**Background**

A builder of rack equipment feeds its plug-in modules with direct current from wires behind a panel. Modules slide in on rails, with the power off, and connect unseen. The builder needs a two-pole power socket for the panel side. The module's plug exists, except for the inside of its shroud, which will be cut to suit the socket. The maker is a small-parts connector shop.

**Goals**

- Carry 35 A a pole continuously on 6 mm² wire, with at most 30 °C of rise.
- Insulate 100 V: at least 2.5 mm along surfaces and 2 mm through air between poles.
- Connect when the pins arrive up to 0.4 mm off line, with a push of at most 20 N.
- Wipe each pin over at least 3 mm, and last 200 swaps.
- Keep a reversed plug, and a 12 mm test finger at the front, off live metal.
- Hold a short 45 N pull along each wire.

**Constraints**

- Plug: two round-nosed pins, 2.4 mm in diameter, 6.1 mm apart and 11.5 mm long, in a shroud 9.8 mm deep. The plug's face comes to rest on the socket's.
- Panel: a cut-out of 16 x 10 mm, which the shroud passes through, and two 4-40 threads 22 mm apart. Leave 1.2 mm all round the socket for the shroud, wherever the socket lies.
- Room behind the panel: 34 mm wide, 8 mm high and 25 mm deep, including any movement.
- The harness maker solders stranded wire to the finished socket and sleeves the joints.
- Air at -40 to 70 °C, inside equipment; plastics to UL 94 V-0.
- 50,000 a year, at no more than 2.50 euros each.
- The shop's press tools cannot arch a strip that is held at both ends.

**Design reasoning**

**What the plug and panel settle**

The pins fix the pitch at 6.1 mm, and the shroud needs a nose at least 9.8 mm long. I make it 10 mm, with a flange behind the panel. All stations below run back from the nose's face.

Three loads matter: 35 A through each pole, 45 N along each wire, and a pin that arrives off line. The pins stand 1.7 mm out of their shroud (11.5 - 9.8), so they arrive first and the socket must gather them itself.

**The main choices**

| Question | Taken | Rejected | Why it loses |
|---|---|---|---|
| Mounting | floats on shoulder screws | clamped flange | the 2.6 mm entry holes give a pin 0.1 mm of side play, against an error of 0.4 mm |
| Grip on the pin | separate band of 12 spring beams | socket slit into four fingers | 8.8 A a finger against 2.9 A a beam, and one alloy would have to both conduct and spring |
| Band alloy | phosphor bronze | beryllium copper | dearer, and the stress does not call for it |
| Wire end | flat tab, set outward | solder cup on the axis | a 3.3 mm bundle in 0.5 mm walls makes 4.3 mm, which leaves 1.8 mm of air; 2 is required |
| Holding the contacts | plate welded in from the rear | moulded latches | even a body 7 mm high, the most that fits with float, leaves 1.4 mm of wall over a cell, and a latch there would open it to the outside |

**Gathering pins that are 0.4 mm out**

Stock 1/8 x 1/4 inch shoulder screws fit the panel's 4-40 threads. Ear holes of 4.2 mm give 0.5 mm of float each way, and the 6 mm flange has 0.35 mm along the 6.35 mm shoulders. The housing may hang 0.5 mm low while the pins are 0.4 mm high, so the funnels must gather 0.9 mm. Their mouths are 4.2 mm: (4.2 - 2.4) / 2 = 0.9.

Two bevelled corners at one end of the nose key the shroud. A reversed plug stops with its shroud on the nose's face and its pins 1.7 mm inside. The sockets begin at 2.5 mm, so 0.8 mm remains.

**Twelve beams round each pin**

The band is an hourglass of 0.25 mm strip, 9.5 mm long, in a seat of 3.03 mm. Each beam is 0.4 mm wide. Its waist closes to 2.20 mm in the seat, so a pin lifts each beam by 0.1 mm.

- Force: a beam clamped at the ring and propped at its front foot, with EI = 57 N·mm², gives about 0.9 N. The ring yields a little, so I count on 0.8 N a beam, or about 10 N a pin.
- Stress: 1.35 N·mm / 0.0042 mm³ = about 320 MPa, somewhat over half of the strip's yield.
- Wipe: the waist lies at 6.7 mm and the pin's full diameter reaches 10.3 mm, which leaves 3.6 mm.

A second ring at the front would hold the beams at both ends, which the press tools cannot arch. Free feet that slide on the seat do the same work.

The contact's rim is rolled in to 2.5 mm over the feet. It keeps the band in and shields its end from the pin. It also stops a pin that is pushed aside after 0.05 mm, just as the near beams lie flat on the seat.

**Copper from the band to the wire**

Socket, collar, stem and tab are one piece of copper, so no joint adds heat. The beams add about 0.2 milliohm and the copper 0.07. With 0.3 milliohm in all, a pole loses 35² x 0.0003 = 0.4 W.

The tab is 4.4 x 1 mm, with a 5 x 1.8 mm eye to hook the strands through. Centred, two such tabs would leave 6.1 - 4.4 = 1.7 mm of air. Set 0.7 mm outward, they leave 3.1 mm and put the wires 7.5 mm apart. The tab's outer edge then lies 2.94 mm from the axis, which 6 mm bar just contains.

The narrowest copper is where the round stem meets the tab, 2.33 mm². It carries 15 A/mm², but only over a short length. A 45 N pull along the tab gives 45 / 2.33 = 19 MPa, plus 45 x 0.7 / 0.88 = 36 MPa of bending: 55 MPa.

**Shutting the rear without joining the poles**

Each collar has three flats: above, below and toward the other pole. Its round side fits only the outward side of its cell, so the tabs cannot end up pointing inward.

The retainer slides over the tabs and presses both collars onto the cell floors. A web between the cells rises 0.7 mm past the collars into the retainer. The surface path between poles is 0.7 + 1.85 + 0.7 = 3.2 mm.

Two wires pulled together put 90 N on the weld. Its area is about 36 x 0.8 = 29 mm², so it sees 3 MPa.

**How each piece is made**

| Piece | Material | Process | What it asks of the shape |
|---|---|---|---|
| Housing | PPS-GF40 | moulded, parted at the pins' axes, a slide at each end | 0.5° of draft; flutes that core out the nose between the poles; ear holes that widen rearward |
| Contact, 2 | copper, silver over nickel | turned from 6 mm bar, milled on each side, tumbled, plated | bore and outside in one chucking; a bleed hole so that the baths flush the bore |
| Crown band, 2 | phosphor bronze, silver over nickel | slotted, arched and closed in a progressive die | slots of 0.33 mm, wider than the strip is thick; inside bends of at least two thicknesses |
| Retainer | PPS-GF40 | moulded, then welded ultrasonically | openings along the pull; a bead round the plate to melt |

At 100,000 contacts and 100,000 bands a year, a die for the band pays, and the spring alloy goes only where something bends. PPS is V-0 by nature and stands the heat of soldering on the finished socket. The retainer shares the resin so that the two fuse. The socket has no bought parts; the two shoulder screws are the rack's, and are fitted at the panel.

**Order of assembly**

1. Squeeze each band into its contact, ring first, and roll the rim in over it.
2. Try each socket with a 2.4 mm gauge pin.
3. Push both contacts into the housing from the rear, tabs outward.
4. Slide the retainer over the tabs and weld it down onto the collars.
5. Test retention, resistance and insulation.

The harness maker then solders and sleeves the wires, and the rack builder screws the socket to the panel.

**Check against the brief**

| Target | Verdict |
|---|---|
| 35 A, 30 °C of rise | to be tested; estimate 25 °C |
| 2.5 mm surface, 2 mm air | met: 3.2 mm; 2.7 mm of air with both tabs leaning together |
| Pins 0.4 mm off | to be tested: funnels gather 0.9 mm, sideways float included, but not the housing's pitch, for which the ears must first be thickened |
| Push of 20 N | to be tested; estimate under 10 N for both poles |
| Wipe of 3 mm | met: 3.6 mm |
| 200 swaps | to be tested, on 3 µm of silver |
| Reversed plug | met: stops 0.8 mm short |
| Test finger | met: holes of 2.6 mm through a 2.4 mm wall |
| 45 N a wire | to be tested; 55 MPa in the copper, 3 MPa in the weld |
| Room for the shroud, 1.2 mm | met in panels up to 5 mm thick: 1.45 mm at the sides with the housing fully over; above and below 1.5 mm, less 0.06 mm of pitch per millimetre of panel |
| 34 x 8 x 25 mm | met: 30 x 7 x 21.4 mm with float, and still under 8 mm high when it also tilts |
| -40 to 70 °C | to be tested, above all the bronze's grip after long heat |
| UL 94 V-0 | not shown until a grade is chosen: its V-0 listing must reach down to 0.47 mm, the retainer's thinnest wall |
| 2.50 euros | not costed; bronze strip and the small spring piece serve it, but the shop must still price parts, plating and assembly |

Weak spots that stay open:

- The tab's root is weak across its 1 mm thickness. Only 5 N at the tip gives 5 x 10 / 0.38 = about 130 MPa, so the harness must be tied to the chassis behind the socket, with slack for the float. The rack builder has yet to confirm a place for the tie.
- A pin pushed fully aside takes the near beams to an estimated 0.8 of yield. Their grip must be measured before and after 200 such swaps.
- The flange's 0.35 mm of axial play lets the housing pitch, which can move the nose's face another 0.35 / 6 x 10 = 0.6 mm. Beyond the funnels' 0.9 mm, only the pins' round noses help. At 0.9 + 0.6 = 1.5 mm off, a pin's axis still lies 2.1 - 1.5 = 0.6 mm inside the funnel's edge, which a fully round nose of 1.2 mm radius meets on a 30° slope. The push also presses the flange on the screw heads, so the housing slides straight over only if friction at both places stays below tan (30° / 2) = 0.27. Dry, glass-filled PPS may exceed that, so the ears must grow to 6.2 mm before release, which isn't in the model yet. That leaves 0.15 mm of play and 0.25 mm of pitch; the noses then meet the funnels' 45° slope, and the limit rises to 0.41. The pins must still be tried at the worst offset.
- The tabs are live and bare until they are sleeved, so the wires must stay unpowered until then, and the sleeves must reach the retainer to cover the stems too.
- The weld makes the socket a unit that is replaced whole.

design.py (build123d, millimetres) builds the pieces and their assembly, and ends with product, the parts list, where each made piece names the folder of its shop programs. Its other words: joins: how the copies of a body hold; flexible: thin and springy; order: each copy with the way it comes from, and how far; stands: false if it is held, hung or bolted down; mounted: what a wall, door or bench holds; set: formed after fitting; part_of: the larger machine; yearly: how many are made in a year; spec: the ratings, loads, sizes and flows of such a product; tools: tool points with their payload.

FILE: design.py
"""Two-pole panel socket for backplane power: 35 A a pole, 100 V, for 2.4 mm round pins."""
from math import cos, radians, sqrt, tan

from build123d import *


# Mating face, the maker's own; stations along x count from it. The plug has two round-nosed pins, 11.5 long, in a keyed
# shroud, 9.8 deep, that passes through the panel's cut-out: reversed, it stops with its pins 0.8 short of the sockets.
PIN_D = 2.4
PITCH = 6.1
POLES = ((-PITCH / 2, 180), (PITCH / 2, 0))  # place and turn of each contact, so that its tab points outward

# Housing: its resin is V0 by nature and bears the heat when the wires are soldered to the finished socket
HEIGHT = 6
LENGTH = 16
NOSE_L = 10
NOSE_W = PITCH + HEIGHT
KEY = 1.5  # two bevelled corners keep the poles from being swapped
FLUTE_R = 1.2  # cores out the thick place between the poles
FLANGE_W, SCREW_SPAN = 29, 22
SHOULDER_D, FLOAT = 3.2, 0.5  # it floats each way, unclamped, on the host's 1/8 x 1/4 inch shoulder screws
FRONT_WALL = 2.4  # keeps a finger from the sockets
ENTRY_D, FUNNEL_D = PIN_D + 0.2, 4.2  # gathers 0.9: 0.4 from the host's rails and 0.5 of hanging off centre
CAVITY_D, CAVITY_R = 4, 0.3  # at the front wall
POCKET_W, POCKET_H, POCKET_R = 14, 4.35, 0.4  # for the retainer, at the rear face
CELL_W, CELL_H = 6, 4.25  # for each collar
WEB_T, WEB_X = 1.85, 14.7  # parts the cells and reaches into the retainer, for over 3 of creepage
DRAFT = 0.5

# Contact
STEM_D, STEM_L = 2.4, 5
TAB_L, TAB_T, TAB_R, TAB_SHOULDER = 10, 1, 0.5, 1
TAB_W, TAB_OFFSET = 4.4, 0.7  # set outward, for 3.1 of air between the tabs and 7.5 between their wires
EYE_L, EYE_W, EYE_X = 5, 1.8, 26.5
SOCKET_D, MOUTH_X = 3.9, 2.5
SEAT_D, SEAT_L = 3.03, 9.6  # the band's seat, reamed oversize for the plating
BORE_D, BORE_END, DRILL_POINT = 2.7, 13, 118
RIM_D, RIM_T, RIM_LEAD = PIN_D + 0.1, 0.4, 0.2  # the rim, rolled in over the band, and its lead-in
COLLAR_D, COLLAR_X, COLLAR_L, COLLAR_FLAT = 5.4, 12, 2, 2.05  # three flats let it in one way only
COLLAR_LEAD, STEM_R = 0.3, 0.3
BLEED_D, BLEED_X = 0.8, 12.9  # lets the plating baths flush the bore
SEAT_X = MOUTH_X + RIM_T
STEM_X = COLLAR_X + COLLAR_L
TAB_X = LENGTH + STEM_L
TIP_X = TAB_X + TAB_L
TAB_OUT, TAB_IN = TAB_W / 2 + TAB_OFFSET, TAB_W / 2 - TAB_OFFSET
SHOULDER_SLOPE = TAB_SHOULDER / (TAB_OUT - STEM_D / 2)

# Crown band: the beams press on the pin with 10 N in all, at 0.55 of the bronze's yield. A pin that is pushed aside
# lays them flat on the seat after 0.05 more, at 0.8 of yield.
BAND_T, BAND_L, RING_L, FOOT_L = 0.25, 9.5, 0.9, 0.3
SQUEEZE, BEAM_BEND = 0.04, 0.1  # the seat closes the free band so much; the pin then bends each beam so far
BEAMS, BEAM_W = 12, 0.4
CORNER_R, ARCH_R = 0.5, 2  # inside radii of the bends in ring and beams
WAIST_Z, ROOT_Z = 3.7, 7.8  # from the feet, which so take 0.4 of the force and leave 3.6 mm of wipe
BEAM_STEP = 360 / BEAMS
BAND_D, WAIST_D = SEAT_D + SQUEEZE, PIN_D - 2 * BEAM_BEND + SQUEEZE
FLAT_R = (BAND_D / 2 - BAND_T - CORNER_R) * cos(radians(BEAM_STEP / 2)) + CORNER_R  # inside of the ring's flats
FOOT_R = sqrt(BAND_D ** 2 - BEAM_W ** 2) / 2 - BAND_T  # inside of the feet, whose edges press on the seat

# Retainer
PLATE_T = 1.2
BEAD, BEAD_L = 0.2, 0.8  # moulded round the plate, a side; it melts into the pocket's wall, an ultrasonic shear joint
SEAM = BEAD / 2  # bead and wall melt alike, so they fuse this far outside the pocket
PLAY, TAB_PLAY = 0.05, 0.1  # a side: round its spigots and the stems; round the tabs as they pass


def drafted_section(width):
    """Corners of the housing's section, which is widest at the parting line, half way up."""
    narrow = width / 2 - HEIGHT / 2 * tan(radians(DRAFT))
    side = [(narrow, -HEIGHT / 2), (width / 2, 0), (narrow, HEIGHT / 2)]
    return side + [(-y, -z) for y, z in side]


def pocket(step_x, floor_x, play=0):
    """The room of the retainer's plate, down to step_x, and from there a cell for each pole, down to floor_x."""
    with BuildPart() as room:
        with BuildSketch(Plane.YZ.offset(LENGTH)):
            RectangleRounded(POCKET_W, POCKET_H, POCKET_R)
        extrude(amount=step_x - LENGTH, taper=DRAFT)
        with BuildSketch(Plane.YZ.offset(step_x)):
            with GridLocations(CELL_W + WEB_T, 0, 2, 1):
                RectangleRounded(CELL_W - 2 * play, CELL_H - 2 * play, POCKET_R)
        extrude(amount=floor_x - step_x, taper=DRAFT)
    return room.part


def bead(height):
    """The ring round the rear edge of the retainer's plate, standing out by height."""
    with BuildPart() as ring:
        with BuildSketch(Plane.YZ.offset(LENGTH)):
            RectangleRounded(POCKET_W + 2 * height, POCKET_H + 2 * height, POCKET_R + height)
            RectangleRounded(POCKET_W - 2 * height, POCKET_H - 2 * height, POCKET_R - height, mode=Mode.SUBTRACT)
        extrude(amount=-BEAD_L)
    return ring.part


def cavities():
    """Both contact cavities, each with the funnel that gathers its pin, and the pocket behind them."""
    rear_r = CAVITY_D / 2 + (COLLAR_X - FRONT_WALL) * tan(radians(DRAFT))
    behind = pocket(WEB_X, COLLAR_X)
    with BuildPart() as room:
        add(behind)
        for y, _ in POLES:
            with BuildSketch(Plane(origin=(0, y, 0))) as half:
                Polygon((0, 0), (COLLAR_X, 0), (COLLAR_X, rear_r), (FRONT_WALL, CAVITY_D / 2), (FRONT_WALL, ENTRY_D / 2),
                        ((FUNNEL_D - ENTRY_D) / 2, ENTRY_D / 2), (0, FUNNEL_D / 2), align=None)
                fillet(half.vertices().sort_by_distance((FRONT_WALL, CAVITY_D / 2))[0], CAVITY_R)
            revolve(axis=Axis((0, y, 0), (1, 0, 0)))
    return room.part


def float_holes():
    """The holes through both ears."""
    with BuildPart() as holes:
        with BuildSketch(Plane.YZ.offset(NOSE_L)):
            with GridLocations(SCREW_SPAN, 0, 2, 1):
                Circle(SHOULDER_D / 2 + FLOAT)
        extrude(amount=LENGTH - NOSE_L, taper=-DRAFT)
    return holes.part


def make_housing():
    rooms = [cavities(), bead(SEAM), float_holes()]
    with BuildPart() as housing:
        # Nose
        with BuildSketch(Plane.YZ) as nose:
            Polygon(*drafted_section(NOSE_W), align=None)
            chamfer(nose.vertices().group_by(Axis.X)[-2], KEY)
            with GridLocations(0, HEIGHT, 1, 2):
                Circle(FLUTE_R, mode=Mode.SUBTRACT)
        extrude(amount=NOSE_L)
        # Flange with its two ears
        with BuildSketch(Plane.YZ.offset(NOSE_L)):
            Polygon(*drafted_section(FLANGE_W), align=None)
        extrude(amount=LENGTH - NOSE_L)
        add(rooms, mode=Mode.SUBTRACT)
    return housing.part


def make_contact():
    """Socket, keyed collar, stem and solder tab in one piece."""
    seat_end, point = SEAT_X + SEAT_L, tan(radians(DRILL_POINT / 2))
    with BuildPart() as contact:
        # Socket with its rolled rim, collar and stem
        with BuildSketch() as body:
            Polygon((MOUTH_X, 0), (TAB_X, 0), (TAB_X, STEM_D / 2), (STEM_X, STEM_D / 2), (STEM_X, COLLAR_D / 2),
                    (COLLAR_X, COLLAR_D / 2), (COLLAR_X, SOCKET_D / 2), (MOUTH_X, SOCKET_D / 2), align=None)
            fillet(body.vertices().sort_by_distance((MOUTH_X, SOCKET_D / 2))[0], RIM_T)
            fillet(body.vertices().sort_by_distance((STEM_X, STEM_D / 2))[0], STEM_R)
            chamfer(body.vertices().sort_by_distance((COLLAR_X, COLLAR_D / 2))[0], COLLAR_LEAD)
        revolve(axis=Axis.X)
        # Mouth, band seat and drilled bore
        with BuildSketch():
            Polygon((MOUTH_X, 0), (BORE_END + BORE_D / 2 / point, 0), (BORE_END, BORE_D / 2), (seat_end, BORE_D / 2),
                    (seat_end, SEAT_D / 2), (SEAT_X, SEAT_D / 2), (SEAT_X, RIM_D / 2), (MOUTH_X + RIM_LEAD, RIM_D / 2),
                    (MOUTH_X, RIM_D / 2 + RIM_LEAD), align=None)
        revolve(axis=Axis.X, mode=Mode.SUBTRACT)
        # Solder tab for 6 mm2 wire: the strands lie on both faces and are hooked through its eye
        with BuildSketch() as tab:
            Polygon((TAB_X, -STEM_D / 2), (TAB_X + (TAB_IN - STEM_D / 2) * SHOULDER_SLOPE, -TAB_IN), (TIP_X, -TAB_IN),
                    (TIP_X, TAB_OUT), (TAB_X + TAB_SHOULDER, TAB_OUT), (TAB_X, STEM_D / 2), align=None)
            fillet(tab.vertices().group_by(Axis.X)[-1], TAB_R)
            with Locations((EYE_X, TAB_OFFSET)):
                SlotOverall(EYE_L, EYE_W, mode=Mode.SUBTRACT)
        extrude(amount=TAB_T / 2, both=True)
        # The collar's flats, above, below and toward the other pole, and the bleed hole
        with BuildSketch(Plane.YZ.offset(COLLAR_X)):
            Circle(COLLAR_D)
            with Locations((-COLLAR_FLAT, 0)):
                Rectangle(COLLAR_D, 2 * COLLAR_FLAT, align=(Align.MIN, Align.CENTER), mode=Mode.SUBTRACT)
        extrude(amount=COLLAR_L, mode=Mode.SUBTRACT)
        with Locations((BLEED_X, 0, COLLAR_FLAT)):
            Hole(BLEED_D / 2, COLLAR_FLAT)
    return contact.part


def make_crown_band():
    """An hourglass of beams along z, from their feet behind the socket's rim to an open ring."""
    middle, waist, foot = (inside + BAND_T / 2 for inside in (FLAT_R, WAIST_D / 2, FOOT_R))
    first, ring_z = -BEAM_STEP * (BEAMS - 1) / 2, BAND_L - RING_L
    # A foot on each beam takes the place of a second ring, since the dies arch only free beams
    with BuildPart() as beam:
        with BuildSketch(Plane.XZ):
            with BuildLine():
                FilletPolyline((foot, 0), (foot, FOOT_L), (waist, WAIST_Z), (middle, ROOT_Z), (middle, ring_z),
                               radius=ARCH_R + BAND_T / 2)
            trace(line_width=BAND_T)
        extrude(amount=BEAM_W / 2, both=True)
    with BuildPart() as band:
        # The ring has a flat above each beam, and its seam is open
        with BuildSketch(Plane.XY.offset(ring_z)):
            with BuildLine():
                corner = Vector(middle / cos(radians(BEAM_STEP / 2)), 0)
                FilletPolyline(Vector(middle, -BEAM_W / 2).rotate(Axis.Z, first),
                               *[corner.rotate(Axis.Z, first + BEAM_STEP * (k + 0.5)) for k in range(BEAMS - 1)],
                               Vector(middle, BEAM_W / 2).rotate(Axis.Z, -first), radius=CORNER_R + BAND_T / 2)
            trace(line_width=BAND_T)
        extrude(amount=RING_L, dir=(0, 0, 1))
        with PolarLocations(0, BEAMS, first):
            add(beam.part)
    return band.part


def make_retainer():
    """As welded: a plate that goes on over the tabs and shuts the pocket, with two spigots that press on the collars."""
    plug = [pocket(LENGTH - PLATE_T, STEM_X, PLAY), bead(SEAM)]
    with BuildPart() as retainer:
        add(plug)
        # A keyhole for each stem and its tab
        with Locations(Plane(origin=(STEM_X, 0, 0), x_dir=(0, 1, 0), z_dir=(-1, 0, 0))):
            with GridLocations(PITCH, 0, 2, 1):
                CounterSinkHole(STEM_D / 2 + PLAY, STEM_D / 2 + STEM_R, counter_sink_angle=90)
        with BuildSketch(Plane.YZ.offset(STEM_X)):
            with GridLocations(PITCH + 2 * TAB_OFFSET, 0, 2, 1):
                Rectangle(TAB_W + 2 * TAB_PLAY, TAB_T + 2 * TAB_PLAY)
        extrude(amount=LENGTH - STEM_X, mode=Mode.SUBTRACT)
    return retainer.part


if __name__ == "__main__":
    contact, band = make_contact(), make_crown_band()
    assembly = Compound(children=[
        Location((0, 0, HEIGHT / 2)) * make_housing(),  # Housing-1
        *[Location((0, y, HEIGHT / 2), (turn, 0, 0)) * contact for y, turn in POLES],  # Contact
        *[Location((SEAT_X + SEAT_L - BAND_L, y, HEIGHT / 2), (0, 90, 0)) * band for y, _ in POLES],  # Crown band
        Location((0, 0, HEIGHT / 2)) * make_retainer(),  # Retainer-1
    ])

product = {
    "name": "Two-pole backplane power socket",
    "yearly": 50000,
    "part_of": "rack unit's power backplane",
    "pieces": {
        "Housing": {"folder": "housing", "material": "PPS-GF40", "finish": "#202020 plastic"},
        "Contact": {"folder": "contact", "material": "copper", "finish": "silver", "set": True},
        "Crown band": {"folder": "crown_band", "material": "phosphor bronze", "finish": "silver", "flexible": True},
        "Retainer": {"folder": "retainer", "material": "PPS-GF40", "finish": "#202020 plastic"},
    },
    # "stake" is the rim rolled in over the band, which also springs against its seat
    "joins": [["Contact-1", "Crown band-1", "stake"], ["Contact-2", "Crown band-2", "stake"], ["Retainer-1", "Housing-1", "weld"]],
    "order": [
        {"put": ["Housing-1"]},
        *[step for n in (1, 2) for step in (
            {"group": f"pole {n}", "steps": [{"put": [f"Contact-{n}"]}, {"put": [f"Crown band-{n}"], "from": [-1, 0, 0], "travel": BORE_END}]},
            {"put": [f"@pole {n}"], "from": [1, 0, 0], "travel": LENGTH})],
        {"put": ["Retainer-1"], "from": [1, 0, 0], "travel": TIP_X - COLLAR_X},
    ],
    "stands": False,
    "mounted": ["Housing-1"],
    "spec": {
        "size": [TIP_X, FLANGE_W, HEIGHT],
        "grams": 5,
        "volts": 100,
        "amps": {"Contact-1": 35, "Contact-2": 35},
        "live": {"Contact-1": 100, "Contact-2": 100},  # the tabs are bare until the harness maker sleeves them
        "mates": [["Housing-1", f"holes {SCREW_SPAN}"]],  # two holes in a row; the pin face follows no standard
        "swap": {"pull": [1, 0, 0], "grip": "Housing-1", "tools": True},  # after undoing the host's two screws
        # A short pull on each wire, not a lasting load
        "loads": [{"on": f"Contact-{n}", "newtons": 45, "way": [1, 0, 0], "at": [TIP_X, side * (PITCH / 2 + TAB_OFFSET), HEIGHT / 2]}
                  for n, side in ((1, -1), (2, 1))],
    },
}
